Our customers guard business parks and want a wheeled patrol robot with cameras that rise to take over the night rounds.
The rounds mix paving, grass, kerbs and ramps, in all weather.

1. Volume: 80 a year. It is a premium product: reliability comes before price, but we do watch cost.
2. Size: no longer than 900 mm. It must pass an 800 mm gate with its wheels at any angle, and fit a van opening 1,750 mm high with the cameras lowered.
3. Mass: at most 110 kg ready for patrol, for the van's lift.
4. The chassis must carry a further 200 kg on level ground, for equipment we may add.
5. Without that load: at least 5 km/h on ramps up to 20 degrees, 30 degree banks at any safe speed, and 100 mm kerbs. It must turn on the spot without scuffing the paving.
6. Cameras: wide view, thermal and distant detail. They must rise to at least 1.4 m, travel at least 200 mm in height and look all round. Leave capacity for a further 0.5 kg sensor beside them.
7. The cameras must not sink, nor the robot roll away on a bank, when power fails.
8. Eight hours of patrol on a charge.
9. It must charge itself at our existing 48 V dock, which has two contacts side by side, 48 mm between centres, 280 mm above the floor.
10. Protection to IP55, with frost and sun.
11. An emergency stop within easy reach, and a stop when the front touches somebody.
12. We are a small-batch machine builder working mainly in metal. There is no money for large moulds, and two fitters do the assembly, so units that often need repair should come off whole.

---

**What the ground asks for**

I aim at 85 kg, but my groups add up to about 94 kg: wheels 19, steering legs 22, arms 10, frame 11, battery 13, electronics 9, covers 5, arm and head 5. I size with the 94. On a 30 degree bank the weight pulls with 94 x 9.81 x 0.5 = 460 N. With 200 kg aboard, six wheels carry 294 x 9.81 / 6 = 481 N each.

Four wheels would carry 721 N each, and would need tyres over 200 mm across to put their axles above a 100 mm kerb. I choose six 165 mm hub-motor wheels. On each side a rocker carries the rear wheel and a bogie with the other two. The rocker pivots at the middle axle and the bogie 117.5 mm ahead of it, so a load over the rocker pivot is shared equally by all six. A bar under the belly makes the two rockers turn oppositely, which keeps the body at their mean angle.

The bogie pivot lies only 175 mm up. Its wheels stand 117.5 mm either side, so a brake force tips it at 117.5 / 175 = 0.67 of the load, and a 30 degree bank asks for 0.58. The price is clearance: the pivot hub hangs to 140 mm above the floor, while the belly is at 265.

**Turning without scuffing**

Skid steering is cheaper. But at a grip of 0.8, dragging four laden corner wheels sideways takes 4 x 0.8 x 481 x 0.235 = 362 Nm, or 18 Nm from every wheel motor, and it marks the paving. So every wheel steers through 90 degrees each way. The steering axis passes through the middle of the tyre, and scrubbing a 52 mm line of contact takes about 0.8 x 481 x 0.052 / 4 = 5 Nm. A 50 W servo with 100:1 gearing and a 28:26 gear pair gives 15.

The hollow spindle runs in two tapered roller bearings, and the wheel's lead climbs through it. A one-sided fork of 8 mm S355 holds the wheel. Across the axle hole 27 mm of width is left, and twice a wheel's share, 962 N, on a 37 mm lever bends it with 124 MPa. The motor's 40 Nm peak goes through two flats on the axle, not through friction under the nut.

Each leg slides on a 15 mm profile rail between two coil-overs, 22 N/mm together. With the payload in the middle of the base plate, 30 mm ahead of the rocker axis, a bogie wheel takes 369 N more and sinks 17 of its 26 mm.

On the bank the downhill pair may carry everything: 460 / 2 x 0.0825 = 19 Nm each. The hubs are rated at 20 Nm and have spring-applied brakes of 20 Nm. At 20 degrees and 1.64 m/s the climb takes 94 x 9.81 x 0.342 x 1.64 = 517 W, and the drives may deliver about 920.

**The axle that carries the sides**

The rocker hubs run on one C45 cross axle in two hangers. The wheels stand far outboard, so the axle mostly bends. With payload each side carries 1,240 N, and at the 25 mm shoulder 1,240 x 231 gives 187 MPa. The hub's two bearings sit 44 mm apart and see about 5.7 kN against 11 kN static. If the laden robot stood on one side's wheels alone, these figures would about double and use up the reserve. The payload is therefore for level ground only.

**Raising the cameras**

A telescopic mast would fit, but it needs a wiped, keyed sliding tube and a lead that pays out. A folding arm needs only sealed pivots, and its leads lie along the plates. Links of 300 and 305 mm run from 40 and 30 degrees above level to 85 and 85, which lifts the head 257 mm.

Planetary gear motors at the joints would need brakes. I use push rods with self-locking screws, so the head stays up without power. With the upper link level and the head hung right forward, head, yoke, spare sensor and link ask the elbow for (1.5 x 0.5 + 0.8 x 0.37 + 0.5 x 0.48 + 1.2 x 0.15) x 9.81 = 14 Nm, and there 600 N on a lever of at least 42 mm gives 25. Stretched fully rearward with the head leaned back, the arm asks the elbow for about 11 Nm of the 15 that its shortest lever of 25 mm gives, and the foot for about 21 of its 35. The head leaned right over asks the tilt for about 4 of 8. Pan needs little: with the head leaned right over, the spare sensor adds 0.5 x 9.81 x 0.098 = 0.5 Nm, against a rating of 3. Without power even that could turn a leaned head, so the servo has a spring-applied brake of 3 Nm. It acts on the motor's shaft, where 3 / 100 = 0.03 Nm is enough. A slip ring keeps its leads from winding up.

**Making eighty**

Arms, links and frame are laser-cut 6061 plate, and bearings, hubs and pins sit in reamed or bored holes. Covers are folded 5052, and the faceted upper cover is welded at its corners. The steering housings are milled, and pins and hubs are turned.

Only the steering cover, at 480 a year, earns an injection mould, and it has 0.6 degrees of draft for it. The rear module is too big for that: its two ASA halves are vacuum-formed with 3 degrees of draft. Hoods, pods and the head are sintered nylon, which needs no tool. Two aluminium bars from the base plate carry the module's handles and dock contacts, so that lifting and docking bear on the frame instead of the formed shell.

**Power, wires and stopping**

A 48 V, 35 Ah pack holds 1,680 Wh, which is 8.4 hours at 200 W. It lies low on the base plate, with the drivers and boards on a tray above it. Two fans draw air up through a filter under the module and blow it out downward under the side belts.

Each leg's lead coils under the steering cover to take up the turning and ends in one sealed plug, so a front or rear leg comes off whole. The rocker hides the middle leg's screws, so that leg comes off together with its bogie. The lead is long enough for rocker, bogie and spring all on their stops.

The deck button and the bumper's contact edge open a safety relay. The drivers ramp down first, and after 1.5 s the contactor drops and the brakes close. From full speed at 1.5 m/s² that takes 0.9 m, far more than an 18 mm edge can absorb. Lidars and sonars therefore slow the robot to 0.15 m/s near an obstacle, where stopping takes 8 mm, or 45 with the gentler ramp on a 30 degree bank. There it slows to 0.06 m/s, which takes 7. An edge of 590 mm would leave 35 mm uncovered at each side, so bumper and edge span all 660, some 40 mm ahead of the tyres.

Assembly starts with base plate, cross axle and side frames, then battery and tray. The rear module, legs and arm are built and wired on benches and brought to the frame, and the side belts close last.

**Check against the brief**

- Volume: one injection mould and forming tools for the module suit 80 a year, but whether two fitters can assemble that many is to be worked out from the hours that each robot takes. Price: not costed.
- Length: met, 803 mm over bumper edge and dock contacts. Gate: met, 660 mm straight and 727 at the worst steering angle. Van: met, 1,543 mm to the lowered antenna tips.
- Mass: met at 85 kg as specified and at 94 as added up. A scale decides between them. The larger pack that eight hours need makes it 100, and whether the other changes below stay within the 10 kg left is to be weighed.
- Payload: missed. The running gear carries it standing on level ground, by calculation, but bumps and the notch at the cross axle's shoulder are still to be reckoned in, and the frame has no mounting points for it yet. The side frames need threaded posts that come up through the shelf, clear of arm and spotlights. Upper cover and spotlights stand over most of both frames, so the posts' places are to be worked out.
- 20 degrees: met, 5.9 km/h.
- 30 degrees: to be tested. It is allowed only at 0.3 m/s and with the bogies downhill, so the robot backs up a bank. Nose uphill it may rear over, so the controller, guided by the inertial units, refuses slopes above 20 degrees that way, up or down. The torque margin is 5%, and the larger pack uses it up: 100 x 9.81 x 0.5 / 2 x 0.0825 = 20.2 Nm, so a climb draws on the hubs' 40 Nm peak.
- Kerb: to be tested. A 100 mm step turns the bogie 18.4 of its 20 degrees, but the climb depends on grip.
- Turning on the spot: met, with the corner wheels at 40 degrees. Scuffing is to be tested.
- Cameras: met, with the lowest lenses at 1,591 mm, 257 mm of travel, pan of 180 degrees each way and 0.5 kg to spare. At full height the head tilts only 5 degrees below level.
- Power failure: met for the cameras, by self-locking screws and the pan's brake. Standing on a 30 degree bank is missed: the wheel brakes give only 20 Nm against 19, and the ground must grip at 0.58, which wet grass may not. The controller therefore bars grass steeper than wet tests allow. With the larger pack, and half as much again for wear and added parts, the hubs need brakes of 1.5 x 20.2 = 30.3 Nm and coarser tyres. Closing in motion, such a brake could pull with 30.3 / 0.0825 = 367 N on a downhill wheel that bears 100 x 9.81 x 0.866 / 2 = 425 N, which is 0.86 and tips the bogie, so stored power must hold the brakes open until the drivers have stopped the wheels. How much it takes, where it sits and whether such a brake fits the hub are to be worked out.
- Eight hours: missed. Only a new pack that is drained fully lasts them, at 8.4. Frost and ageing will eat that margin. If each takes a fifth, the pack must hold 1,600 / 0.8 / 0.8 = 2,500 Wh. At 13 kg for 1,680 Wh that adds 6 kg; its room is to be worked out, and so is what the added scanners draw.
- Dock: the contacts match, 48 mm apart at 280 mm. The robot has no charger of its own, so the dock must supply the pack's full charging voltage, which is to be tested. A 48 V lithium pack fills at over 54 V, so if the dock gives less, the robot needs a step-up charger. With the payload they sink by up to about 15 mm, so docking laden is to be tested.
- IP55: to be tested. Frost and sun: not shown. Lithium packs generally must not be charged below freezing, and the model has no pack heater. Is the dock free of frost, or must I add one? How hot pack and electronics get in the sun is to be worked out.
- Stops: not shown for the button, missed for the front. The button's top is 800 mm up, but the lowered arm passes about 110 mm above it, so it needs a place clear of the arm. The contact edge spans all 660 mm, but can protect only at creeping speed, which is 0.15 m/s, or 0.06 on a 30 degree bank. The response time of edge, relay and drivers adds 0.15 mm per millisecond to the 8 mm, so the creep must be set by it. Safety-rated scanners at both ends, with speed monitoring of the same rating, must enforce the creep and cover steered wheels, which stand up to 34 mm outside the edge; their places and wiring are to be worked out.
- Repair: partly met. Front and rear legs come off whole, but a middle leg needs its bogie taken off. The battery is slow too, because bumper, front panel and front stop must come off first. Would the buyer accept swapping a whole bogie, and this wait for a battery?

The arm's long cross pins are highly stressed. I estimate 480 MPa for a 100 N push on the raised head, so they are 42CrMo4, and this too is to be tested.

**Not yet fit for banks and bystanders**

The model that follows has none of the changes that are still called for above. Those against rolling away, tipping and running into people hold up its release.

design.py (build123d, millimetres) builds the pieces and their assembly, and ends with product, the parts list, where each made piece names the folder of its shop programs. Its other words: bodies: what moves as one, the first standing still; joins: how the copies of a body hold; joints: a tree, each at 0 in the pose drawn; stops: copies that meet at the end of a range; loops: pins that close a linkage; couples: gears, screws, belts and cables; rolls: how it runs on the floor; springs: their two ends; order: each copy with the way it comes from, and how far; show: about six seconds of the product at work; along: threaded on before the wire is fixed; carries: the load of its use; yearly: how many are made in a year; spec: the ratings, loads, sizes and flows of such a product; drives: what moves each axis; tools: tool points with their payload; harnesses: wires and cables with their ends, holds and runs, cut to length. Part 1 of 5:

FILE: design.py
"""Six-wheel security patrol robot with a folding camera neck. X forward, Y left, Z up."""

import math
from collections import defaultdict
from contextlib import contextmanager
from functools import cache
from typing import NamedTuple

from build123d import *


X, Y, Z = Vector(1, 0, 0), Vector(0, 1, 0), Vector(0, 0, 1)
RIGHT, LEFT = SIDES = (-1, 1)
SIDE_NAME = {RIGHT: "right", LEFT: "left"}

# Wheel leg, about its steering axis, +Y inboard
LEG_PITCH, HALF_TRACK = 235, 280
TYRE_R, TYRE_W, RIM_D, HUB_CAP_Y = 82.5, 52, 124, -50
SUN_D, HUB_RATIO = 21, 5  # the hub motor's planetary gear
AXLE_D, AXLE_END, AXLE_WASHER_T = 16, 61, 3.4  # M16 x 1.5 hub motor axle, with a pair of wedge-locking washers
AXLE_SHOULDER, AXLE_SHANK, AXLE_FLATS, AXLE_PLAY = 25, 22, 17, 0.04  # a plain shank with two flats fills the fork: 40 Nm bear on them with 165 MPa
FORK_W, FORK_T, FORK_Y, FORK_TOP, FORK_TIE_Z = 44, 8, 33, 187, 138
HOUSING_W, HOUSING_END = 48, 86
HOUSING_Z, GEAR_FLOOR, SERVO_Z = 196, 240, 254
SPINDLE_BEARING_Z, SPINDLE_BORE, SPINDLE_TOP = (202.5, 228), 13, 263
SHAFT_SEAL = (30, 42, 6)  # DIN 3760
MODULE, GEAR_TEETH, PINION_TEETH, BACKLASH = 1.5, 28, 26, 0.08
GEAR_Z, GEAR_TOP, SERVO_Y = 242, 251, MODULE * (GEAR_TEETH + PINION_TEETH) / 2
HEX_AF, HEX_Z, KEY_W = 21, (GEAR_FLOOR - 0.5, 248.5), 4  # the gear sits on a hexagon, the pinion on a DIN 6885 key
COVER_X, COVER_Y, COVER_Z = (-33, 26.4), (-29, 67), (220, 354)
CAP_WALL, CAP_DRAFT = 2, 0.6
GASKET_T, GASKET_GAP, GASKET_Y, GASKET_SQUEEZE = 6, 3, 64, 1.4  # the foam is squeezed by a third
GASKET_LAND = COVER_X[0] + CAP_WALL + GASKET_GAP  # the housing widens under the cover
SLIDE_W, SLIDE_T, SLIDE_Z = 50, 12, (124, 282)
RAIL_W, RAIL_GROOVE, RAIL_PLAY = 15, 2, 0.1  # the flanks of a groove in the slide plate take the wheel's peak moment off the rail's screws
RAIL_Y, RAIL_Z, RAIL_HOLES = HOUSING_END + SLIDE_T - RAIL_GROOVE, (125, 281), (143, 203, 263)  # HGR15
CARRIAGE_Y, CARRIAGE_Z, CARRIAGE_PITCH = RAIL_Y + 24, 214, 62  # two HGW15: static safety 4 in a stop on the brakes, 2.5 at the wheel's peak torque
CARRIAGE_PAD = (30, CARRIAGE_PITCH / 2 + 25)  # half the width and height of their seat on an arm
BRACKET_T, BRACKET_HALF = 3, 37
SHOCK_X, SHOCK_Y, SHOCK_Z, SHOCK_L = 46, HOUSING_END + SLIDE_T / 2, 133, 142
SPRING_SEATS, DROOP, BUMP = (17, 102), 4, 26  # 200 kg takes up 17 of the bump

# Rocker and bogie
ARM_T, ARM_GAP, BOGIE_SEAT, ROCKER_SEAT = 12, 3, 50, 55
BOGIE_Y = HALF_TRACK - CARRIAGE_Y - BRACKET_T  # outboard faces
ROCKER_Y = BOGIE_Y - ARM_T - ARM_GAP
BOGIE_X, BOGIE_Z = LEG_PITCH / 2, 175  # low enough that the brakes do not trip the bogie; its hub lies under the belly
ROCKER_X, ROCKER_Z = 0, 224  # under the centre of mass
HANGER_Y, HANGER_T = 49, 15
# A step of 100 under one side turns a rocker by 8.6 degrees and a bogie by 18.4; on both stops, tyre and cover still clear the bumper.
ROCKER_SWING, BOGIE_SWING, PEG_D, PEG_L = 10, 20, 14, 14  # stops
ROCKER_PEG_X, BOGIE_PEG_R, BOGIE_PEG_RISE = 86, 48, 10
DIFF_X, DIFF_Z, DIFF_T, BALL_W, BALL_SPACER = ROCKER_X - 113, 164, 20, 14, 4
DIFF_Y = ROCKER_Y - ARM_T - BALL_SPACER - BALL_W / 2

# Body: the seams of the fixed panels, pods and hoods, and of the head, are bedded in non-setting sealant, which is not drawn
REAR_X, FRONT_X, KEEL_X = -203, 246, 262  # inner faces of the end panels
SHEET, BASE_Z, BASE_T = 2, 265, 8
FLOOR_Z, FRAME_Y, FRAME_T = BASE_Z + BASE_T, 124, 8
BELT_Z, BELT_Y, BELT_YAW = 422, 173, 3.5
JAMB_W, JAMB_GAP, JAMB_SEAL_T = 15, 3.5, 5  # each end of a belt laps a foam strip on an angle, and squeezes it by a third
SHELF_Z, SHELF_T = 582, 3
SHELF_TOP, CREASE_Z, DECK_Z, DECK_T = SHELF_Z + SHELF_T, 670, 775, 4
DECK_TOP = DECK_Z + DECK_T
SIGN_X, SIGN_Z, SIGN_T = (-186, 229), (464, 562), 3
SIGN_FLOAT = 0.6  # slots under the screw heads let the acrylic grow and shrink along its belt
POD_X, POD_Z, POD_L, POD_SLANT = (-166, 70, 216), 450, 36, 40
SONAR_D, SONAR_L = 19, 18
# Upper cover, by level: rear x, half width at x = 0, x of the front corner, x of the nose
FACETS = {SHELF_TOP: (-178, 128, 165, 248), CREASE_Z: (-162, 117, 141, 226), DECK_Z: (-128, 82, 99, 140)}
FACET_YAW, NOSE_ANGLE, COVER_WALL = 2, 40, 2
ROOF_GASKET_T, ROOF_GAP, KERB_H, KERB_W, SHELF_WINDOW = 3, 2, 10, 6, (-160, 150, -76, 76, 20)
LIDAR_X, LIDAR_Z, LIDAR_D, LIDAR_H, LIDAR_TILT = 203, 799, 102, 78, 5
LAMP_X, LAMP_Z = 51, 629
SPOT_X, SPOT_Y, SPOT_Z, SPOT_W = 210, 140, 648, 60
STOP_AT, GNSS_AT, LIDAR_LEAD_AT = (-110, -41), (-68, 28), (93, 0)
HOOD_X, HOOD_Z, HOOD_HALF = 326, (472, 558), 50
HOOD_PANE, PANE_T = (-44, 44, HOOD_Z[0] + 4, HOOD_Z[0] + 27, 8), 1.5
BUMPER_TUBE, BUMPER_R, BUMPER_ARC, BUMPER_X, EDGE_DEPTH = 25, 1900, 19.68, 361, 18  # the edge spans the robot's full width
BUMPER_ARM_Y, POST_ANGLE, POST_L, POST_EYE = 105, 4.5, 122, 30
BUMPER_ARM_T, POST_LEAD_D = 8, 12
# White module
SEAL_T, SEAL_GAP, SEAL_SPACER_D = 6, 4, 8  # spacers set the squeeze
WHITE_REAR, WHITE_FRONT, WHITE_HALF, WHITE_WALL = -401, REAR_X - SHEET - SEAL_GAP, 169, 3.2
RIM_X, GLUE_GAP, WHITE_DRAFT, SKIRT_WALL = -232, 0.15, 3, 2
WHITE_Z, WHITE_SPLIT, ARCH_X, PANEL_T = (225, 705), 348, -296, 3
BAND_LAP, BAND_T = 12, 2  # a band inside the seam laps both halves
BEARER_X, BEARER_Y, BEARER_W, BEARER_T = (-372, -116), 105, 20, 15  # two bars carry module and handles from the base plate: 70 MPa when two people lift the robot

# Inside the body
BATTERY, BATTERY_X, BATTERY_PLAY, LINER_T = (330, 170, 138), 70, 1.5, 1
PAD_T, PAD_SQUEEZED = 8, 5.5  # foam under the straps takes up 2 either way in the pack's height
BATTERY_STOP = (12, 100, 32)
PACK_PLUG_Y, PACK_PLUG_H, PACK_LEAD_Y = -20, 24, -28
TRAY_X, TRAY_Z, TRAY_T, TRAY_HALF = (-356, 240), 427, 3, FRAME_Y - FRAME_T  # TRAY_Z is its top
COMPUTER_X, DRIVER_X = -280, (-44, -4, 36)
BOARD_T, STANDOFF_L = 1.6, 10
BOARD_Z = TRAY_Z - TRAY_T + STANDOFF_L
WIRE_WAY_X, MOUNT_H = -191.5, 5
TRIM_T, WIRE_WAYS = 1, {"Long edge trim": ((17, 184), [(WIRE_WAY_X, 0)]), "Short edge trim": ((52, 17), [(206, side * 94.5) for side in SIDES])}  # clear sizes, places
POWER_X, POWER_SIZE = -125, (110, 156)
CONTROL_X, CONTROL_SIZE = 112, (110, 156)

# Neck
FOOT_X, FOOT_Z = 46, 823
LOWER_L, UPPER_L, LOWER_RISE, UPPER_RISE = 300, 305, 55.5, 45
PLATE_T, PIVOT_PCD, PIVOT_FLANGE = 4, 28, 4.4
WIDE, MIDDLE, NARROW = 49, 39, 29  # inner faces of the lower link; the foot and upper link; the yoke
PIN_D, EYE_W = 10, 12  # a push of 100 N on the raised head bends a long pin with 480 MPa
FOOT_ANCHOR = (-65, -33)  # cross pins, in each link's own XZ plane
LOWER_PINS = {"foot": (190, 10), "elbow": (255, -25), "brace": (90, -22)}
UPPER_PINS = {"elbow": (190, 5), "tilt": (85, 30)}
LOWER_BATTEN, UPPER_BATTEN, BATTEN_L, BATTEN_T = (238, 21), (232, 6), 62, 12  # they keep each link from twisting
YOKE_ANCHOR = (-46, 59)
SPARE_FIXINGS = {"upper": [(34, 3), (50, 15)], "yoke": [(-9, 74), (6, 69), (6, 46)]}  # M3, for optional guards, blanked by screws
NECK_TIES = {"upper": [(70, 12, X), (122, 18, X), (172, 20, X)], "yoke": [(-8, 24, Z)]}
BLOCK_T, YOKE_TOP, PAN_FACE = 10, 104, 114

# Head, about the pan face: x, half width, bottom, top, bottom radius, top radius
HEAD_ROWS = [(-178, 9, 159, 172, 5, 5), (-160, 22, 143, 174, 12, 15), (-135, 34, 116, 174, 18, 27), (-105, 45, 76, 173, 22, 37),
             (-60, 56, 26, 170, 24, 47), (-15, 61, 4, 166, 24, 52), (40, 60, 7, 159, 24, 44), (78, 55, 15, 151, 23, 35), (98, 44, 24, 144, 20, 27)]
HEAD_WALL, HEAD_SPLIT, HEAD_FLOOR, HEAD_LIP = 2, 108, 6, 5
CHIN_X, CHIN_FLOOR, BEZEL = -58, 4.5, 4
HEAD_VENT_X, HEAD_VENT_D, HEAD_VENT_T, HEAD_VENT_HOLE = -42, 14, 0.3, 6  # the sealed head breathes through a membrane in its chin
EAR_Y, EAR_LAMP, AERIAL_AT = 72, (-67, 77), (-92, 58)
CAMERAS, CARRIER_X = {"Wide camera": (-21, 51), "Thermal camera": (21, 51), "Detail camera": (0, 86)}, 34
ROUTER_X, ROUTER_Z = -50, 56

# Fasteners: machine screws and nuts go in with medium threadlocker
PITCH = {3: 0.5, 4: 0.7, 5: 0.8, 6: 1.0, 8: 1.25, 10: 1.5}
CLEARANCE = {2.9: 3.4, 3: 3.4, 4: 4.5, 5: 5.5, 6: 6.6, 8: 9}
HEADS = {"cap": {3: (5.5, 3), 4: (7, 4), 5: (8.5, 5), 6: (10, 6), 8: (13, 8), 10: (16, 10)},
         "button": {3: (5.7, 1.65), 4: (7.6, 2.2), 5: (9.5, 2.75), 6: (10.5, 3.3)}, "tapping": {2.9: (5.5, 2.4)}}
STANDARD = {"cap": "ISO4762 M", "button": "ISO7380 M", "sunk": "ISO10642 M", "tapping": "TAPPING "}
CLINCH = {3: (4.2, 6.3, 1.5), 4: (5.4, 7.9, 2), 6: (8.7, 11, 4)}  # shank, body, height
LOCKNUTS = {20: (1, 32, 9.6), 25: (1.5, 38, 10.5)}  # GUK ring nuts: pitch, outside, height; each shaft stands two threads beyond the nylon insert
INSERT_L, BONDING_BASE = {3: 5, 4: 6}, {3: 12, 4: 18}
SEAT_21, SEAT_42, SEAT_47, SPINDLE_SEAT = 20.99, 41.98, 46.98, 24.99  # bearing seats, N7 and h6
BEARINGS = {"32905": (25, 42, 12, 33), "3005": (25, 47, 16, 32), "3004": (20, 42, 16, 26), "F6801": (12, 21, 5, 14.9)}  # bore, outside, width, inner ring


# ---------------------------------------------------------------- features

CUT, KEEP = Mode.SUBTRACT, Mode.INTERSECT
UPRIGHT = (Align.CENTER, Align.CENTER, Align.MIN)


def sin(angle):
    return math.sin(math.radians(angle))


def cos(angle):
    return math.cos(math.radians(angle))


def tan(angle):
    return math.tan(math.radians(angle))


def facing(at, way, x_dir=None):
    """The place at a point whose Z looks along way."""
    return Plane(origin=at, x_dir=x_dir, z_dir=way).location


def point(place, *at):
    return (place * Pos(Vector(*at))).position


def heading(place, way):
    return point(place, way) - place.position


def circle_of(radius, count=4, start=45):
    return [(radius * cos(start + 360 * k / count), radius * sin(start + 360 * k / count)) for k in range(count)]


def grid(us, vs):
    return [(u, v) for u in us for v in vs]


def outline(corners):
    """A polygon of (u, v) or (u, v, corner radius)."""
    if sum(a[0] * b[1] - a[1] * b[0] for a, b in zip(corners, corners[1:] + corners[:1])) < 0:
        corners = corners[::-1]
    with BuildSketch() as sketch:
        Polygon(*[c[:2] for c in corners], align=None)
        for u, v, radius in (c for c in corners if len(c) > 2 and c[2]):
            fillet(sketch.vertices().sort_by_distance((u, v, 0))[0], radius)
    return sketch.sketch


def grown(sketch, amount):
    with BuildSketch() as result:
        add(sketch)
        offset(amount=amount)
    return result.sketch


def both_halves(corners):
    """A half outline and its mirror image in v."""
    return corners + [(c[0], -c[1], *c[2:]) for c in corners[::-1]]


def both_sides(corners):
    """A half outline and its mirror image in u."""
    return corners + [(-c[0], *c[1:]) for c in corners[::-1]]


def oblong(u0, u1, v0, v1, radius=0):
    return outline([(u0, v0, radius), (u1, v0, radius), (u1, v1, radius), (u0, v1, radius)])


def slot(start, end, width):
    a, b = Vector(*start), Vector(*end)
    with BuildSketch() as sketch:
        SlotCenterPoint((a + b) / 2, b, width)
    return sketch.sketch


def hexagon(across):
    return outline(circle_of(across / 2 / cos(30), 6, 0))


def folded(line, thickness, radius):
    """The section of a bent sheet that lies to the left of a line of points, with that inside radius."""
    points = [Vector(*p) for p in line]
    ways = [(b - a).normalized() for a, b in zip(points, points[1:])]
    near, far = [], []
    for p, before, after in zip(points, ways[:1] + ways, ways + ways[-1:]):
        q = p + Z.cross(before + after) * (thickness / (1 + before.dot(after)))
        turn = round(before.cross(after).Z, 6)
        near.append((p.X, p.Y, turn and radius + thickness * (turn > 0)))
        far.append((q.X, q.Y, turn and radius + thickness * (turn < 0)))
    return outline(near + far[::-1])


def upward(sketch, z0, z1, mode=Mode.ADD, place=Pos()):
    """Extrudes a sketch in (x, y)."""
    extrude(place * Pos(0, 0, z0) * sketch, z1 - z0, dir=heading(place, Z), mode=mode)


def across(sketch, y0, y1, mode=Mode.ADD):
    """Extrudes a sketch in (x, z)."""
    extrude(Plane.XZ.offset(-y0) * sketch, y1 - y0, dir=Y, mode=mode)


def along(sketch, x0, x1, mode=Mode.ADD, place=Pos()):
    """Extrudes a sketch in (y, z)."""
    extrude(place * Plane.YZ.offset(x0).location * sketch, x1 - x0, dir=heading(place, X), mode=mode)


def block(x0, x1, y0, y1, z0, z1, mode=Mode.ADD, radius=0):
    upward(oblong(x0, x1, y0, y1, radius), z0, z1, mode)


def bosses(starts, way, diameter, length, mode=Mode.ADD):
    with Locations(*[facing(p, way) for p in starts]):
        Cylinder(diameter / 2, length, align=UPRIGHT, mode=mode)


def holes(starts, way, diameter, depth):
    bosses(starts, way, diameter, depth, CUT)


def blind_threads(starts, way, d, depth):
    core, drilled = d - PITCH[d], depth + 3 * PITCH[d]
    for p in starts:
        turned([(0, 0), (d, 0), (d, depth), (core, depth), (core, drilled), (0, drilled + core / 2 / tan(59))], facing(p, way), CUT)


def turned(profile, place=Pos(), mode=Mode.ADD):
    """Revolves a closed profile of (diameter, z) about the Z of a place."""
    section = place * Plane.XZ.location * outline([(c[0] / 2, *c[1:]) for c in profile])
    revolve(section, Axis(place.position, heading(place, Z)), mode=mode)


def ring(bore, outside, z0, z1, edge=0):
    """The profile of a plain ring, with its outer edges broken."""
    rim = [(outside - 2 * edge, z0), (outside, z0 + edge), (outside, z1 - edge), (outside - 2 * edge, z1)] if edge else [(outside, z0), (outside, z1)]
    return [(bore, z0), *rim, (bore, z1)]


def lofted(sections, mode=Mode.ADD, ruled=True):
    loft([(plane * sketch).face() for plane, sketch in sections], ruled=ruled, mode=mode)


def gear_outline(teeth):
    """20 degree involute teeth, one of them on +X."""
    pitch = MODULE * teeth / 2
    base, tip, root = pitch * cos(20), pitch + MODULE, pitch - 1.25 * MODULE
    unwound = lambda r: math.degrees(math.tan(math.acos(base / r)) - math.acos(base / r))
    half = lambda r: 90 / teeth - math.degrees(BACKLASH / 2 / pitch) + unwound(pitch) - unwound(max(r, base))
    on_flank = lambda k, side, r: (r * cos(360 * k / teeth + side * half(r)), r * sin(360 * k / teeth + side * half(r)))
    with BuildSketch() as sketch:
        with BuildLine():
            for k in range(teeth):
                for side in SIDES:
                    Line(on_flank(k, side, root), on_flank(k, side, base))
                    ThreePointArc(*[on_flank(k, side, r) for r in (base, pitch, tip)])
                Line(on_flank(k, -1, tip), on_flank(k, 1, tip))
                Line(on_flank(k, 1, root), on_flank(k + 1, -1, root))
        make_face()
    return sketch.sketch


class Screws(NamedTuple):
    """A set of like screws: where their heads bear, the way they point, and what they clamp."""
    kind: str
    d: float
    length: float
    seats: list
    way: Vector
    grip: float

    def at(self, depth):
        return [Vector(p) + self.way * depth for p in self.seats]

    @property
    def thread_depth(self):
        return self.length - self.grip + 2

    def moved(self, place):
        return self._replace(seats=[point(place, p) for p in self.seats], way=heading(place, self.way))


def clearance(*sets):
    for s in sets:
        holes(s.seats, s.way, CLEARANCE[s.d], s.grip)
        for p in s.seats if s.kind == "sunk" else []:
            turned([(0, 0), (2.24 * s.d, 0), (0, 1.12 * s.d)], facing(p, s.way), CUT)


def tapped(*sets, through=0):
    for s in sets:
        if through:
            holes(s.at(s.grip), s.way, s.d, through)
        else:
            blind_threads(s.at(s.grip), s.way, s.d, s.thread_depth)


def clinch_holes(*sets, through=SHEET):
    for s in sets:
        holes(s.at(s.grip), s.way, CLINCH[s.d][0], through)


def insert_bosses(*sets):
    for s in sets:
        bosses(s.at(s.grip), s.way, 2 * s.d + 3, INSERT_L[s.d] + 1.5)
        holes(s.at(s.grip), s.way, s.d + 1, INSERT_L[s.d] + 1.5)


def vertical(kind, d, length, plan, z, way, grip):
    return Screws(kind, d, length, [(x, y, z) for x, y in plan], Z * way, grip)


def sideways(kind, d, length, elevation, y, way, grip):
    return Screws(kind, d, length, [(x, y, z) for x, z in elevation], Y * way, grip)


def endways(kind, d, length, section, x, way, grip):
    return Screws(kind, d, length, [(x, y, z) for y, z in section], X * way, grip)


# ---------------------------------------------------------------- standard parts

def make_screw(kind, d, length):
    with BuildPart() as part:
        tip = [(0, -length), (0.6, -length), (d, 2.3 - length)] if kind == "tapping" else [(0, -length), (0.8 * d, -length), (d, 0.1 * d - length)]
        if kind == "sunk":
            high = 0
            turned([*tip, (d, -0.62 * d), (2.24 * d, 0), (0, 0)])
        else:
            wide, high = HEADS[kind][d]
            crown = [(wide, high)] if kind == "cap" else [(wide, 0.25 * high), (0.8 * wide, 0.75 * high), (0.5 * wide, high)]
            turned([*tip, (d, 0), (wide, 0), *crown, (0, high)])
        upward(hexagon((0.8 if kind == "cap" else 0.62) * d), high - 0.4 * d, high, CUT)
    return part.part


def make_nut(d, flats, high):
    with BuildPart() as part:
        upward(hexagon(flats), 0, high)
        turned(ring(d, 1.16 * flats, 0, high, 0.07 * flats), mode=KEEP)
    return part.part


def make_locknut(d):
    """A slotted ring nut, with its nylon insert in the collar at the outer end."""
    _, outside, high = LOCKNUTS[d]
    with BuildPart() as part:
        turned([(d, 0), (outside - 7, 0), (outside, 2), (outside, high - 3), (outside - 5, high - 3), (outside - 5, high, 1), (d, high)])
        with PolarLocations(outside / 2, 4):
            Box(4, 4, high, align=UPRIGHT, mode=CUT)
    return part.part


def make_clinch_nut(d):
    shank, body, high = CLINCH[d]
    with BuildPart() as part:
        turned([(d, -0.9), (shank, -0.9), (shank, 0), (body, 0), (body, high), (d, high)])
    return part.part


def make_ring(bore, outside, z0, z1):
    with BuildPart() as part:
        turned(ring(bore, outside, z0, z1))
    return part.part


def make_insert(d):
    return make_ring(d, d + 1, -INSERT_L[d], 0)


def make_standoff():
    return make_ring(3, 4.2, 0, STANDOFF_L)


def make_inner_ring(size):
    bore, _, width, land = BEARINGS[size]
    return make_ring(bore, land, 0, width)


def make_outer_ring(size):
    _, outside, width, land = BEARINGS[size]
    with BuildPart() as part:
        turned(ring(land + 0.2, outside, 0, width, 0.3))
        holes([(0, 0, 0), (0, 0, width - 0.3)], Z, outside - 4, 0.3)  # the seals lie below the faces
        if size.startswith("F"):
            turned(ring(outside - 1, outside + 2, width - 1.1, width))
    return part.part


# ---------------------------------------------------------------- wheel leg

HUB = facing((0, 0, TYRE_R), Y, X)  # the hub motor's Z points inboard
SERVO = Pos(0, SERVO_Y, SERVO_Z)
FORK_SCREWS = vertical("button", 5, 16, grid((-13, 13), (-13, 13)), FORK_TOP - FORK_T, 1, FORK_T)
SERVO_SCREWS = vertical("cap", 3, 10, grid((-18.5, 18.5), (-18.5, 18.5)), 4, -1, 4)
SLIDE_SCREWS = sideways("sunk", 6, 20, grid((-16, 16), (204, 244)), HOUSING_END + SLIDE_T, -1, SLIDE_T)
RAIL_SCREWS = sideways("cap", 4, 16, grid([0], RAIL_HOLES), RAIL_Y + 9.7, -1, 9.7)
COVER_SCREWS = endways("button", 3, 6, [(-17, 235), (52, 232), (52, 247)], COVER_X[1], -1, COVER_X[1] - HOUSING_W / 2)
CARRIAGE_THREADS, CARRIAGE_LEVELS = grid((-19, 19), (-15, 15)), [CARRIAGE_Z + s * CARRIAGE_PITCH / 2 for s in SIDES]
CARRIAGE_HOLES = [(x, level + z) for level in CARRIAGE_LEVELS for x, z in CARRIAGE_THREADS]
SHOCK_LOW = [endways("cap", 6, 40, [(SHOCK_Y, SHOCK_Z)], s * (SHOCK_X + 6), -s, SHOCK_X + 6 - SLIDE_W / 2) for s in SIDES]
SHOCK_HIGH = [endways("cap", 6, 25, [(SHOCK_Y, SHOCK_Z + SHOCK_L)], s * (SHOCK_X + 6), -s, SHOCK_X + 6 - BRACKET_HALF) for s in SIDES]
COVER_LEAD = Pos(0, COVER_Y[1], COVER_Z[0]) * Rot(CAP_DRAFT, 0, 0) * facing((-21.5, 0, 80), Y, Z)

SPINDLE = [(SPINDLE_BORE + 4, FORK_TOP), (45, FORK_TOP), (46, FORK_TOP + 0.5), (46, 195), (SHAFT_SEAL[0], 195), (SHAFT_SEAL[0], SPINDLE_BEARING_Z[0] - 1),
           (SHAFT_SEAL[0] - 0.8, SPINDLE_BEARING_Z[0]), (SPINDLE_SEAT, SPINDLE_BEARING_Z[0]), (SPINDLE_SEAT, HEX_Z[0] - 0.5), (24, HEX_Z[0]), (24, HEX_Z[1] - 0.5),
           (23, HEX_Z[1]), (20, HEX_Z[1]), (20, SPINDLE_TOP - 0.8), (18.4, SPINDLE_TOP),
           (SPINDLE_BORE + 2, SPINDLE_TOP), (SPINDLE_BORE, SPINDLE_TOP - 1), (SPINDLE_BORE, FORK_TOP + 2)]
# The locknut clamps gear, inner rings and spacer solid; the spacer is faced to suit its pair of bearings, for 0.02 of preload.
BEARING_SPACER = ring(25.1, 30, 0, SPINDLE_BEARING_Z[1] - SPINDLE_BEARING_Z[0] - BEARINGS["32905"][2], 0.3)
GEAR_D, PINION_D = MODULE * (GEAR_TEETH + 2), MODULE * (PINION_TEETH + 2)
GEAR_HUB, GEAR_W = GEAR_FLOOR - GEAR_Z, GEAR_TOP - GEAR_Z
GEAR_BLANK = [(HEX_AF + 1, GEAR_HUB), (30, GEAR_HUB), (30, 0), (GEAR_D, 0), (GEAR_D, GEAR_W), (HEX_AF - 0.2, GEAR_W), (HEX_AF - 0.2, GEAR_HUB + 0.6)]
PINION_BLANK = [(12, 0), (PINION_D, 0), (PINION_D, 9.5), (13, 9.5), (12, 9)]
GEAR_HEX, PINION_KEYWAY = HEX_AF + 0.03, 7.8  # across flats; reach from the axis


def make_tyre():
    half = TYRE_W / 2
    with BuildPart() as part:
        turned([(RIM_D, -half + 3), (RIM_D + 8, -half), (2 * TYRE_R, -half, 14), (2 * TYRE_R, half, 14), (RIM_D + 8, half), (RIM_D, half - 3)])
        for z in (-11, -4, 4, 11):
            turned(ring(2 * TYRE_R - 4, 2 * TYRE_R + 2, z - 1, z + 1), mode=CUT)
        for side in SIDES:
            with Locations((0, 0, side * 15)), PolarLocations(TYRE_R, 36, 2.5 * side + 2.5):
                Box(6, 2.5, 23, mode=CUT)  # tread blocks
    return part.part


def make_hub_shell():
    with BuildPart() as part:
        turned([(0, HUB_CAP_Y), (32, HUB_CAP_Y, 3), (36, -44), (74, -43, 3), (78, -37), (90, -36, 3), (96, -29), (RIM_D, -26), (RIM_D, 22),
                (114, 22), (114, -13), (SUN_D * HUB_RATIO, -13), (SUN_D * HUB_RATIO, -24), (84, -27), (70, -32), (32, -32), (32, -41), (26, -41), (26, -44), (0, -44)])
    return part.part


def make_hub_cover():
    with BuildPart() as part:
        turned([(37, 20), (46, 20), (50, 22), (RIM_D, 22), (RIM_D, 26), (56, 27), (50, 31), (AXLE_SHOULDER + 1, 31), (AXLE_SHOULDER + 1, 29), (37, 29)])
        bosses([(x, y, 25) for x, y in circle_of(57, 6, 0)], Z, 7, 3.5)  # cover screws
    return part.part


def make_hub_magnets():
    """The rotor: a bell of magnets on the sun gear."""
    with BuildPart() as part:
        turned([(15.2, -23), (SUN_D, -23), (SUN_D, -12), (111, -12), (111, 13), (101, 13), (101, -5), (108, -5), (108, -10.5), (15.2, -10.5)])
        with Locations((0, 0, 4)), PolarLocations(50.5, 30):
            Box(5, 1.2, 18, mode=CUT)
        holes([(x, y, -12) for x, y in circle_of(34, 6)], Z, 26, 1.5)
    return part.part


def make_hub_planets():
    """Three planets on a carrier that is fixed to the axle."""
    centres = circle_of(SUN_D * (HUB_RATIO + 1) / 4, 3)
    with BuildPart() as part:
        turned(ring(15, 74, -27, -24))
        bosses([(x, y, -24) for x, y in centres], Z, 8, 1)
        bosses([(x, y, -23) for x, y in centres], Z, SUN_D * (HUB_RATIO - 1) / 2 - 0.4, 10)
    return part.part


def make_hub_stator():
    with BuildPart() as part:
        turned([(20, -9), (30, -9), (30, -4), (66, -4), (66, -9, 2), (96, -9, 2), (96, -5), (100, -5),
                (100, 13), (96, 13), (96, 17, 2), (66, 17, 2), (66, 13), (58, 13), (58, 0), (30, 0), (30, 6), (20, 6)])
        with PolarLocations(43, 27):
            Box(19, 1.6, 44, mode=CUT)
        holes([(x, y, -4) for x, y in circle_of(22, 6)], Z, 11, 4)
    return part.part


def make_hub_sensor_board():
    with BuildPart() as part:
        turned(ring(60, 94, 17, 18.6))
        block(-50, 50, -8, 50, 17, 19, CUT)
        with Locations((0, 0, 18.6)), PolarLocations(42, 3, 230, 120):
            Box(3, 4, 1.5, align=UPRIGHT)
    return part.part


def make_hub_axle():
    shank, step = AXLE_SHANK - AXLE_PLAY, FORK_Y + FORK_T - 0.5
    with BuildPart() as part:
        turned([(0, -41), (15, -41), (15, -9), (20, -9), (20, 20), (AXLE_SHOULDER, 20), (AXLE_SHOULDER, FORK_Y), (shank, FORK_Y), (shank, step - 0.4), (shank - 0.8, step),
                (AXLE_D, step), (AXLE_D, AXLE_END - 1), (AXLE_D - 2, AXLE_END), (8, AXLE_END), (8, 8), (0, 8)])
        for side in SIDES:
            block(side * (AXLE_FLATS - AXLE_PLAY) / 2, side * 12, -12, 12, FORK_Y, AXLE_END, CUT)
        holes([(0, 0, 13)], -Y, 7, 10)
    return part.part


def make_hub_outer_bearing():  # 6002
    return make_ring(15.1, 32, -41, -32.05)


def make_hub_inner_bearing():  # 6805
    return make_ring(AXLE_SHOULDER + 0.1, 37, 22, 29)


def axle_hole():
    with BuildSketch() as sketch:
        Circle(AXLE_SHANK / 2)
        Rectangle(AXLE_FLATS, AXLE_SHANK + 2, mode=KEEP)
    return sketch.sketch


def make_wheel_fork(broached=True):
    half = FORK_W / 2
    with BuildPart() as part:
        along(folded([(FORK_Y + FORK_T, TYRE_R - 20), (FORK_Y + FORK_T, FORK_TOP), (-half, FORK_TOP)], FORK_T, 15), -half, half)
        fillet(part.edges().filter_by(Axis.Y).group_by(Axis.Z)[0], 18)
        fillet(part.edges().filter_by(Axis.Z).group_by(Axis.Y)[0], 9)
        holes([(0, FORK_Y, TYRE_R)], Y, AXLE_FLATS - 0.5, FORK_T)
        if broached:
            upward(axle_hole(), FORK_Y, FORK_Y + FORK_T, CUT, HUB)
        upward(slot((0, 0), (0, 50), 12), 160, FORK_TOP, CUT)  # the wheel lead's way, through the bend
        across(slot((0, 154), (0, 175), 12), FORK_Y, FORK_Y + FORK_T, CUT)
        holes([(x, FORK_Y, FORK_TIE_Z) for x in (-6.5, 6.5)], Y, 6.5, FORK_T)
        clearance(FORK_SCREWS)
    return part.part


def make_steering_spindle():
    with BuildPart() as part:
        turned(SPINDLE)
        with BuildSketch(Plane.XY.offset(HEX_Z[0])):
            Circle(15)
            add(hexagon(HEX_AF), mode=CUT)
        extrude(amount=HEX_Z[1] - HEX_Z[0], mode=CUT)
        tapped(FORK_SCREWS, through=8)
    return part.part


def make_shaft_seal():
    shaft, bore, width = SHAFT_SEAL
    return make_turned([(shaft, 0), (bore, 0), (bore, width), (bore - 3, width), (bore - 3, 1.5), (shaft + 3, 1.5), (shaft + 3, width - 1), (shaft, width - 1)])


def make_lead_bush():
    """Seals the wheel lead in the top of the spindle, and keeps it off the steel."""
    return make_turned([(6.2, -7), (SPINDLE_BORE - 1, -7), (SPINDLE_BORE, -6), (SPINDLE_BORE, 0), (17, 0), (17, 1.5), (9, 1.5), (6.2, -1)])


def make_turned(profile):
    with BuildPart() as part:
        turned(profile)
    return part.part


def make_bearing_spacer():
    return make_turned(BEARING_SPACER)


def toothed(blank, teeth):
    upward(gear_outline(teeth), -4, 10)
    turned([(d + 1 if d > 40 else d, z) for d, z in blank], mode=KEEP)


def make_spindle_gear():
    with BuildPart() as part:
        toothed(GEAR_BLANK, GEAR_TEETH)
        upward(hexagon(GEAR_HEX), -4, 10, CUT)
    return part.part


def make_servo_pinion():
    with BuildPart() as part:
        toothed(PINION_BLANK, PINION_TEETH)
        block(0, PINION_KEYWAY, -KEY_W / 2, KEY_W / 2, -4, 10, CUT)
    return part.part


HOUSING_CORNER, HOUSING_STEP_Y, POCKET_PLAY, HOUSING_LIP = 4, 16, 1.3, 37
HOUSING_WINDOW = ((37, 212), (58, 212), 22)


def housing_plan(back=-HOUSING_W / 2):
    half = HOUSING_W / 2
    return outline([(back, -half, HOUSING_CORNER), (half, -half, HOUSING_CORNER), (half, HOUSING_END), (back, HOUSING_END)])


def make_steering_housing():
    half = HOUSING_W / 2
    with BuildPart() as part:
        upward(housing_plan(), HOUSING_Z, COVER_Z[0])
        upward(housing_plan(GASKET_LAND), COVER_Z[0], SERVO_Z)
        block(GASKET_LAND, half, -half, HOUSING_STEP_Y, GEAR_FLOOR, SERVO_Z, CUT)
        holes([(0, 0, GEAR_FLOOR)], Z, GEAR_D + 2 * POCKET_PLAY, 20)
        holes([(0, SERVO_Y, GEAR_FLOOR)], Z, PINION_D + 2 * POCKET_PLAY, 20)
        low, high = SPINDLE_BEARING_Z[0] + BEARINGS["32905"][2], SPINDLE_BEARING_Z[1]
        turned([(0, HOUSING_Z), (43, HOUSING_Z), (SEAT_42, HOUSING_Z + 0.5), (SEAT_42, low), (HOUSING_LIP, low), (HOUSING_LIP, high), (SEAT_42, high),
                (SEAT_42, GEAR_FLOOR - 0.5), (43, GEAR_FLOOR), (0, GEAR_FLOOR)], mode=CUT)  # for two 32905, back to back, and the shaft seal
        along(slot(*HOUSING_WINDOW), GASKET_LAND, half, CUT)
        tapped(COVER_SCREWS._replace(seats=COVER_SCREWS.seats[2:]), through=8)
        tapped(SERVO_SCREWS.moved(SERVO), SLIDE_SCREWS, COVER_SCREWS._replace(seats=COVER_SCREWS.seats[:2]))
    return part.part


def make_steering_servo():
    with BuildPart() as part:
        block(-23, 23, -23, 23, 0, 4, radius=3)
        turned([(0, 4), (42, 4), (42, 44), (40, 44), (40, 46), (42, 46), (42, 92, 2), (0, 92)])
        turned(ring(30, PINION_D + 2 * POCKET_PLAY - 0.1, -1.5, 0))
        holes([(0, 0, 0)], Z, 15.1, 14)
        clearance(SERVO_SCREWS)
        sockets("Steering servo")
    return part.part


def make_servo_shaft():
    with BuildPart() as part:
        turned([(0, -12), (11, -12), (11.96, -11.5), (11.96, -2.5), (15, -2.5), (15, 14), (0, 14)])
        block(0, 7.5, -KEY_W / 2, KEY_W / 2, -11.5, -2.5)
    return part.part


def cover_body(inset):
    (x0, x1), (y0, y1), (z0, z1) = COVER_X, COVER_Y, COVER_Z
    lean = lambda z: inset + (z - z0) * tan(CAP_DRAFT)
    with BuildPart() as part:
        along(outline([(y0 + inset, z0), (y1 - inset, z0), (y1 - lean(z1 - 8), z1 - 8 - 0.4 * inset, 3 - inset), (y1 - 9 - 0.4 * inset, z1 - inset, 3 - inset),
                       (24 + 0.4 * inset, z1 - inset, 3 - inset), (y0 + lean(311), 311 - 0.4 * inset, 3 - inset)]), x0 - 1, x1 + 1)
        across(outline([(x0 + inset, z0), (x1 - inset, z0), (x1 - lean(z1), z1), (x0 + lean(z1), z1)]), y0, y1, KEEP)
    return part.part


def make_steering_cover(drilled=True):
    (x0, x1), y1, z0 = COVER_X, COVER_Y[1], COVER_Z[0]
    with BuildPart() as part:
        add(cover_body(0))
        add(cover_body(CAP_WALL), mode=CUT)
        across(outline([(x0 + 1.2, z0), (x1 - 1.2, z0), (x1 - 1.6, SERVO_Z + GASKET_GAP), (x0 + 1.6, SERVO_Z + GASKET_GAP)]), y1 - 4, y1, CUT)  # the housing passes here
        if drilled:
            clearance(COVER_SCREWS._replace(grip=3))
            holes([point(COVER_LEAD, 0, 0, 1)], heading(COVER_LEAD, -Z), 12.2, 4)
    return part.part


GASKET_X = COVER_X[0] + CAP_WALL - GASKET_SQUEEZE


def make_cover_gasket():
    """Seals the cover's foot, and draws its screwed wall against the housing; drawn unsqueezed."""
    half = HOUSING_W / 2
    with BuildPart() as part:
        block(GASKET_X, half - 0.5, -half - GASKET_GAP - GASKET_SQUEEZE, GASKET_Y, COVER_Z[0], COVER_Z[0] + GASKET_T)
        upward(housing_plan(GASKET_LAND), HOUSING_Z, SERVO_Z, CUT)
    return part.part


def make_notch_gasket():
    """Seals the cover where the housing leaves it; drawn unsqueezed."""
    half, top = HOUSING_W / 2, SERVO_Z + GASKET_GAP + GASKET_SQUEEZE
    with BuildPart() as part:
        across(outline([(GASKET_X, COVER_Z[0]), (GASKET_LAND, COVER_Z[0]), (GASKET_LAND, SERVO_Z), (half, SERVO_Z), (half, top), (GASKET_X, top)]), GASKET_Y, GASKET_Y + GASKET_T)
    return part.part


def make_slide_plate(grooved=True):
    with BuildPart() as part:
        across(oblong(-SLIDE_W / 2, SLIDE_W / 2, *SLIDE_Z, 2), HOUSING_END, HOUSING_END + SLIDE_T)
        if grooved:
            block(-(RAIL_W + RAIL_PLAY) / 2, (RAIL_W + RAIL_PLAY) / 2, RAIL_Y, RAIL_Y + RAIL_GROOVE, *SLIDE_Z, CUT)  # for HGR15
        clearance(SLIDE_SCREWS)
        holes([(0, HOUSING_END, z) for z in RAIL_HOLES], Y, RAIL_SCREWS.d, SLIDE_T)
        tapped(*SHOCK_LOW)
    return part.part


def rail_section(play):
    half = [(7.5, 0), (7.5, 6), (5.5, 8), (5.5, 10), (7.5, 12), (7.5, 15 + play)]
    return outline([(x + play, RAIL_Y + y) for x, y in half] + [(-x - play, RAIL_Y + y) for x, y in half[::-1]])


def make_guide_rail():
    with BuildPart() as part:
        upward(rail_section(-0.01), *RAIL_Z)
        clearance(RAIL_SCREWS)
        holes(RAIL_SCREWS.seats, Y, 7.5, 6)
    return part.part


def make_guide_carriage():
    with BuildPart() as part:
        block(-17, 17, RAIL_Y + 4.3, CARRIAGE_Y - 0.5, -30.5, 30.5)
        block(-23.5, 23.5, CARRIAGE_Y - 11, CARRIAGE_Y, -20, 20)
        upward(rail_section(0.04), -30.5, 30.5, CUT)
        holes([(x, CARRIAGE_Y, z) for x, z in CARRIAGE_THREADS], -Y, 5, 20)
    return part.part


def make_shock_rod():
    with BuildPart() as part:
        turned([(0, 4), (9, 4), (9, 13), (24, 14), (24, SPRING_SEATS[0]), (6, SPRING_SEATS[0]), (6, 70), (12, 70), (12, 76), (0, 76)])
        bosses([(6, 0, 0)], -X, 12, SHOCK_LOW[0].grip)
        holes([(6, 0, 0)], -X, 6.2, SHOCK_LOW[0].grip)
    return part.part


def make_shock_body():
    with BuildPart() as part:
        seat = SPRING_SEATS[1]
        turned([(6.1, 56), (15, 56), (15, seat), (24, seat), (24, seat + 5), (15, seat + 5), (15, SHOCK_L - 10), (9, SHOCK_L - 8), (9, SHOCK_L - 4), (0, SHOCK_L - 4),
                (0, 76 + BUMP), (12.1, 76 + BUMP), (12.1, 70 - DROOP), (6.1, 70 - DROOP)])
        bosses([(6, 0, SHOCK_L)], -X, 12, SHOCK_HIGH[0].grip)
        holes([(6, 0, SHOCK_L)], -X, 6.2, SHOCK_HIGH[0].grip)
    return part.part


def make_shock_spring():
    wire, coil, turns = 3.2, 10.6, 10
    length = SPRING_SEATS[1] - SPRING_SEATS[0]
    with BuildPart() as part:
        with BuildLine():
            path = Helix((length - wire) / turns, length - wire, coil, center=(0, 0, wire / 2))
        with BuildSketch(Plane(path @ 0, z_dir=path % 0)):
            Circle(wire / 2)
        sweep(is_frenet=True)
    return part.part


def pad_window(x, z):
    """Lightens a plate between the two rows of carriage screws."""
    return slot((x, z - 30), (x, z + 20), 16)


def make_shock_bracket():
    back, top = CARRIAGE_Y + BRACKET_T, SHOCK_Z + SHOCK_L + 11
    with BuildPart() as part:
        upward(folded([(BRACKET_HALF, SHOCK_Y - 11), (BRACKET_HALF, back), (-BRACKET_HALF, back), (-BRACKET_HALF, SHOCK_Y - 11)], BRACKET_T, 3), top - 32, top)
        fillet(part.edges().filter_by(Axis.X).group_by(Axis.Y)[0], 9)
        across(oblong(-27, 27, CARRIAGE_Z - CARRIAGE_PAD[1], top - 10, 5), CARRIAGE_Y, back)
        across(pad_window(0, CARRIAGE_Z), CARRIAGE_Y, back, CUT)
        holes([(x, CARRIAGE_Y, z) for x, z in CARRIAGE_HOLES], Y, CLEARANCE[5], BRACKET_T)
        clinch_holes(*SHOCK_HIGH, through=BRACKET_T)
    return part.part


# ---------------------------------------------------------------- rocker and bogie
# An arm lies about its pivot, from its outboard face at y = 0 inward. A hub's Z leaves the arm's face.

BOGIE_SCREWS = [sideways("sunk", 5, 25, [(x + s * BOGIE_X, z - BOGIE_Z) for x, z in CARRIAGE_HOLES], ARM_T, -1, ARM_T + BRACKET_T) for s in SIDES]
REAR_LEG_SCREWS = sideways("button", 5, 40, CARRIAGE_HOLES, HALF_TRACK - ROCKER_Y + ARM_T, -1, 2 * ARM_T + ARM_GAP + BRACKET_T)
BOGIE_HUB_SCREWS = vertical("cap", 5, 16, circle_of(30), 6, -1, 6)
ROCKER_HUB_SCREWS = vertical("cap", 5, 16, circle_of(33.5, 6, 0), 6, -1, 6)
ON_ARM = facing((0, 0, 0), -Y, X)
BOGIE_HUB_L, ROCKER_HUB_L, PIVOT_BEARING_W = 52, 62, 16  # from the rocker's inner face
BOGIE_BEARING_Z, ROCKER_BEARING_Z = (-ARM_T, BOGIE_HUB_L - PIVOT_BEARING_W), (2, ROCKER_HUB_L - PIVOT_BEARING_W)
BOGIE_HUB = [(43, -12), (49, -12), (49.96, -11.5), (49.96, 0), (70, 0), (70, 6), (49, 6), (49, BOGIE_HUB_L - 1), (47, BOGIE_HUB_L), (43, BOGIE_HUB_L),
             (SEAT_42, BOGIE_HUB_L - 0.5), (SEAT_42, BOGIE_BEARING_Z[1]), (38, BOGIE_BEARING_Z[1]),
             (38, BOGIE_BEARING_Z[0] + PIVOT_BEARING_W), (SEAT_42, BOGIE_BEARING_Z[0] + PIVOT_BEARING_W), (SEAT_42, -11.5)]
ROCKER_HUB = [(48, -12), (54, -12), (54.96, -11.5), (54.96, 0), (77, 0), (77, 6), (56, 6), (56, ROCKER_HUB_L - 1), (54, ROCKER_HUB_L), (48, ROCKER_HUB_L),
              (SEAT_47, ROCKER_HUB_L - 0.5), (SEAT_47, ROCKER_BEARING_Z[1]), (43, ROCKER_BEARING_Z[1]),
              (43, ROCKER_BEARING_Z[0] + PIVOT_BEARING_W), (SEAT_47, ROCKER_BEARING_Z[0] + PIVOT_BEARING_W), (SEAT_47, -11.5)]
BOGIE_SLEEVE = ring(20.2, 25, 0, BOGIE_BEARING_Z[1] - BOGIE_BEARING_Z[0] - PIVOT_BEARING_W, 0.3)
ROCKER_SLEEVE = ring(25.2, 31, 0, ROCKER_BEARING_Z[1] - ROCKER_BEARING_Z[0] - PIVOT_BEARING_W, 0.3)
BOGIE_PIN_ENDS = (-ARM_T - 12, ARM_GAP + ARM_T + BOGIE_HUB_L + 12)  # from the bogie's inner face
BOGIE_PIN = [(0, BOGIE_PIN_ENDS[0]), (18.4, BOGIE_PIN_ENDS[0]), (20, BOGIE_PIN_ENDS[0] + 0.8), (20, 0), (36, 0), (36, 2), (25, 2), (25, ARM_GAP), (20, ARM_GAP),
             (20, BOGIE_PIN_ENDS[1] - 0.8), (18.4, BOGIE_PIN_ENDS[1]), (0, BOGIE_PIN_ENDS[1])]
ROCKER_NOSE = (BOGIE_X - ROCKER_X, BOGIE_Z - ROCKER_Z)
AXLE_HALF = ROCKER_Y - 0.5
CROSS_AXLE = [(0, -AXLE_HALF), (23, -AXLE_HALF), (25, 1 - AXLE_HALF), (25, -HANGER_Y), (32, -HANGER_Y),
              (32, HANGER_Y), (25, HANGER_Y), (25, AXLE_HALF - 1), (23, AXLE_HALF), (0, AXLE_HALF)]
HANGER_SCREWS = vertical("sunk", 6, 25, grid((-30, 0, 30), [0]), FLOOR_Z - ROCKER_Z, -1, BASE_T)
HANGERS = [Pos(ROCKER_X, s * (HANGER_Y + HANGER_T / 2), ROCKER_Z) for s in SIDES]
POST_DROP = BASE_Z - DIFF_Z + DIFF_T / 2  # from the belly to the bar's underside

DIFFERENTIAL_POST = [(0, 0), (62, 0), (62, 7), (32, 7), (28, 9), (28, POST_DROP - DIFF_T - 2),
                     (15.95, POST_DROP - DIFF_T - 2), (15.95, POST_DROP - 0.3), (15, POST_DROP + 0.2), (0, POST_DROP + 0.2)]
POST = facing((DIFF_X, 0, BASE_Z), -Z, X)
POST_SCREWS = vertical("cap", 6, 14, circle_of(23), 7, -1, 7)
BAR_SCREW = vertical("cap", 8, 16, [(0, 0)], POST_DROP + 2.2, -1, 2)
ROD_END_L, ROD_END_THREAD, ROD_L = 43, 20, 60
BALL_SCREW = vertical("cap", 10, 30, [(0, 0)], -BALL_W / 2, 1, BALL_W + BALL_SPACER)
BAR_TIPS = {s: facing((0, s * DIFF_Y, DIFF_T / 2), Y * -s, X) for s in SIDES}  # the links pull in the middle plane of the bush
# Two pegs on a rocker meet the belly; one on a bogie swings between the horns of the rocker's nose.
STOP_PEG = ring(CLEARANCE[6], PEG_D, 0, PEG_L, 0.5)
PEG_SCREW = vertical("button", 6, 25, [(0, 0)], PEG_L, -1, PEG_L)
ROCKER_PEGS = grid((-ROCKER_PEG_X, ROCKER_PEG_X), [(BASE_Z - ROCKER_Z - PEG_D / 2 - ROCKER_PEG_X * sin(ROCKER_SWING)) / cos(ROCKER_SWING)])
BOGIE_PEG = (BOGIE_PEG_R * cos(BOGIE_PEG_RISE), BOGIE_PEG_R * sin(BOGIE_PEG_RISE))


def make_bogie_arm():
    (wide, high), mid = CARRIAGE_PAD, CARRIAGE_Z - BOGIE_Z
    half = [(18, -20, 18), (BOGIE_X - wide, 28, 8), (BOGIE_X - wide, mid - high, 6), (BOGIE_X + wide, mid - high, 6), (BOGIE_X + wide, mid + high, 6), (80, mid + high, 20), (22, 50, 30)]
    with BuildPart() as part:
        across(outline(both_sides(half)), 0, ARM_T)
        for side in SIDES:
            across(pad_window(side * BOGIE_X, mid), 0, ARM_T, CUT)
        holes([(0, 0, 0)], Y, 20, ARM_T)
        holes([(s * BOGIE_PEG[0], 0, BOGIE_PEG[1]) for s in SIDES], Y, PEG_SCREW.d, ARM_T)  # one for each side of the robot
        clearance(*BOGIE_SCREWS)
    return part.part


def make_rocker_arm():
    rear, front, crank = -LEG_PITCH - ROCKER_X, ROCKER_NOSE, DIFF_Z - ROCKER_Z
    (wide, high), mid = CARRIAGE_PAD, CARRIAGE_Z - ROCKER_Z

    def horn(way):
        angle = BOGIE_PEG_RISE + way * BOGIE_SWING
        corners = [(BOGIE_PEG_R - 9, PEG_D / 2, 4), (BOGIE_PEG_R + 9, PEG_D / 2, 3), (BOGIE_PEG_R + 9, PEG_D / 2 + 10, 4)]
        return [(front[0] + u * cos(angle) - way * v * sin(angle), front[1] + u * sin(angle) + way * v * cos(angle), radius) for u, v, radius in corners[::way]]

    with BuildPart() as part:
        across(outline([(rear - wide, mid - high, 6), (rear + wide, mid - high, 6), (rear + wide, -18, 12), (-100, -23, 60), (-30, -40, 10), (-13, crank - 15, 10), (13, crank - 15, 10),
                        (30, -41, 10), (62, -41, 20), (front[0] - 24, front[1] - 34, 24), (front[0] + 27, front[1] - 34, 20), *horn(-1), *horn(1),
                        (94, 34, 20), (30, 42, 60), (-140, 50, 80), (rear - wide, mid + high, 6)]), 0, ARM_T)
        across(pad_window(rear, mid), 0, ARM_T, CUT)
        holes([(0, 0, 0)], Y, ROCKER_SEAT, ARM_T)
        holes([(front[0], 0, front[1])], Y, BOGIE_SEAT, ARM_T)
        holes([(0, 0, crank)], Y, BALL_SCREW.d, ARM_T)
        holes([(x, 0, z) for x, z in ROCKER_PEGS], Y, PEG_SCREW.d, ARM_T)
        holes([(rear + x, 0, z - ROCKER_Z) for x, z in CARRIAGE_HOLES], Y, CLEARANCE[5], ARM_T)
        tapped(ROCKER_HUB_SCREWS.moved(ON_ARM), BOGIE_HUB_SCREWS.moved(Pos(front[0], 0, front[1]) * ON_ARM), through=ARM_T)
    return part.part


def make_stop_peg():
    return make_turned(STOP_PEG)


def make_leg_packer():
    wide, high = CARRIAGE_PAD
    with BuildPart() as part:
        across(oblong(-wide, wide, -high, high, 6), 0, ARM_T + ARM_GAP)
        across(pad_window(0, 0), 0, ARM_T + ARM_GAP, CUT)
        holes([(x, 0, z - CARRIAGE_Z) for x, z in CARRIAGE_HOLES], Y, CLEARANCE[5], ARM_T + ARM_GAP)
    return part.part


def make_bogie_hub():
    with BuildPart() as part:
        turned(BOGIE_HUB)  # for 3004
        clearance(BOGIE_HUB_SCREWS)
    return part.part


def make_rocker_hub():
    with BuildPart() as part:
        turned(ROCKER_HUB)  # for 3005
        clearance(ROCKER_HUB_SCREWS)
    return part.part


def make_bogie_sleeve():
    return make_turned(BOGIE_SLEEVE)


def make_rocker_sleeve():
    return make_turned(ROCKER_SLEEVE)


def make_bogie_pin():
    return make_turned(BOGIE_PIN)


def make_cross_axle():
    return make_turned(CROSS_AXLE)


THRUST_RING = ring(25.2, 31, 0, 4, 0.3)


def make_thrust_ring():
    return make_turned(THRUST_RING)


def make_axle_hanger():
    top = BASE_Z - ROCKER_Z
    with BuildPart() as part:
        across(outline([(-40, top), (-40, 12, 10), (-18, -23, 16), (18, -23, 16), (40, 12, 10), (40, top)]), -HANGER_T / 2, HANGER_T / 2)
        holes([(0, -HANGER_T / 2, 0)], Y, 25, HANGER_T)
        tapped(HANGER_SCREWS)
    return part.part


def make_differential_post():
    with BuildPart() as part:
        turned(DIFFERENTIAL_POST)
        clearance(POST_SCREWS)
        tapped(BAR_SCREW)
    return part.part


def make_differential_bar():
    end = DIFF_Y - BALL_W / 2 - BALL_SPACER
    with BuildPart() as part:
        upward(outline([(-11, -end, 2), (11, -end, 2), (20, 0, 60), (11, end, 2), (-11, end, 2), (-20, 0, 60)]), 0, DIFF_T)
        holes([(0, 0, 0)], Z, 20, DIFF_T)
        tapped(*map(BALL_SCREW.moved, BAR_TIPS.values()))
    return part.part


def make_bar_bush():
    return make_turned([(16, 0), (20.05, 0), (20.05, DIFF_T), (27, DIFF_T), (27, DIFF_T + 2), (16, DIFF_T + 2)])


def make_bar_washer():
    return make_ring(8.4, 24, 0, 2)


def make_rod_end():
    """ISO 12240-4, M10 female; the shank lies along X."""
    floor = ROD_END_L - ROD_END_THREAD
    with BuildPart() as part:
        Cylinder(14, 10.5)
        turned([(0, 11), (10, 11), (15, 19), (15, ROD_END_L - 6), (19, ROD_END_L - 6), (19, ROD_END_L), (10, ROD_END_L), (10, floor), (0, floor)], facing((0, 0, 0), X))
        Sphere(9.55, mode=CUT)
    return part.part


def make_rod_end_ball():
    with BuildPart() as part:
        Sphere(9.5)
        Cylinder(10, BALL_W, mode=KEEP)
        Cylinder(5.05, BALL_W, mode=CUT)
    return part.part


def make_ball_spacer():
    return make_ring(10.2, 18, 0, BALL_SPACER)


def make_link_rod():
    return make_turned([(0, 0), (10, 0), (10, -ROD_L), (0, -ROD_L)])


# ---------------------------------------------------------------- body: where things sit

def belt_frame(side):
    """The sign belt's outer face is y = 0 of this frame."""
    return Pos(0, side * BELT_Y, 0) * Rot(0, 0, -side * BELT_YAW)


def belt_y(x):
    return BELT_Y - x * tan(BELT_YAW)


def on_belt(side, x, z):
    return belt_frame(side) * facing((x, 0, z), Y * side, X)


def facet_frame(side):
    return Rot(0, 0, -side * FACET_YAW)


def facet_y(level, inset=0):
    return FACETS[level][1] * cos(FACET_YAW) - inset


def on_facet(side, x, z):
    """A place on a side facet of the upper cover, Z outward."""
    low, high = (SHELF_TOP, CREASE_Z) if z < CREASE_Z else (CREASE_Z, DECK_Z)
    lean = (facet_y(low) - facet_y(high)) / (high - low)
    return facet_frame(side) * facing((x, side * (facet_y(low, COVER_WALL) - lean * (z - low)), z), (0, side, lean), X) * Pos(0, 0, SHEET)


def face_screws(kind, d, length, plan, place, grip, proud=0):
    return vertical(kind, d, length, plan, proud, -1, grip).moved(place)


FRAME_MID = FRAME_Y - FRAME_T / 2
FRAME_EDGES = (-FRAME_MID, FRAME_MID)
BASE_SCREWS = vertical("cap", 4, 20, grid((-185, -110, -25, 60, 165), FRAME_EDGES), BASE_Z, 1, BASE_T)  # their heads stand clear of the rocker hubs
SHELF_SCREWS = vertical("sunk", 4, 12, grid((-190, -135, 186, 236), FRAME_EDGES), SHELF_TOP, -1, SHELF_T)
FRONT_SCREWS = endways("button", 4, 10, grid(FRAME_EDGES, (295, 385, 560)), FRONT_X + SHEET, -1, SHEET)
REAR_SCREWS = endways("sunk", 3, 10, grid(FRAME_EDGES, (295, 385, 540)), REAR_X - SHEET, 1, SHEET)
TUB_SCREWS = {s: sideways("button", 4, 10, [*grid((-194, 237), (328, 376)), (-93, 322), (48, 322)], s * (FRAME_Y + SHEET), -s, SHEET) for s in SIDES}
TRAY_SCREWS = {s: sideways("button", 4, 14, grid((-160, 20, 200), [442]), s * FRAME_Y, -s, FRAME_T) for s in SIDES}
BELT_TOP = {s: vertical("button", 4, 8, grid((-180, -10, 165), [-s * 14]), SHELF_TOP, -1, SHELF_T).moved(belt_frame(s)) for s in SIDES}
BELT_LOW = {s: vertical("button", 4, 8, grid((-125, 165), [-s * 14]), BELT_Z - SHEET, 1, SHEET).moved(belt_frame(s)) for s in SIDES}
# A jamb stands in the corner between an end panel and a belt: X runs along the belt, Y along the panel
JAMB_L = SHELF_Z - BELT_Z
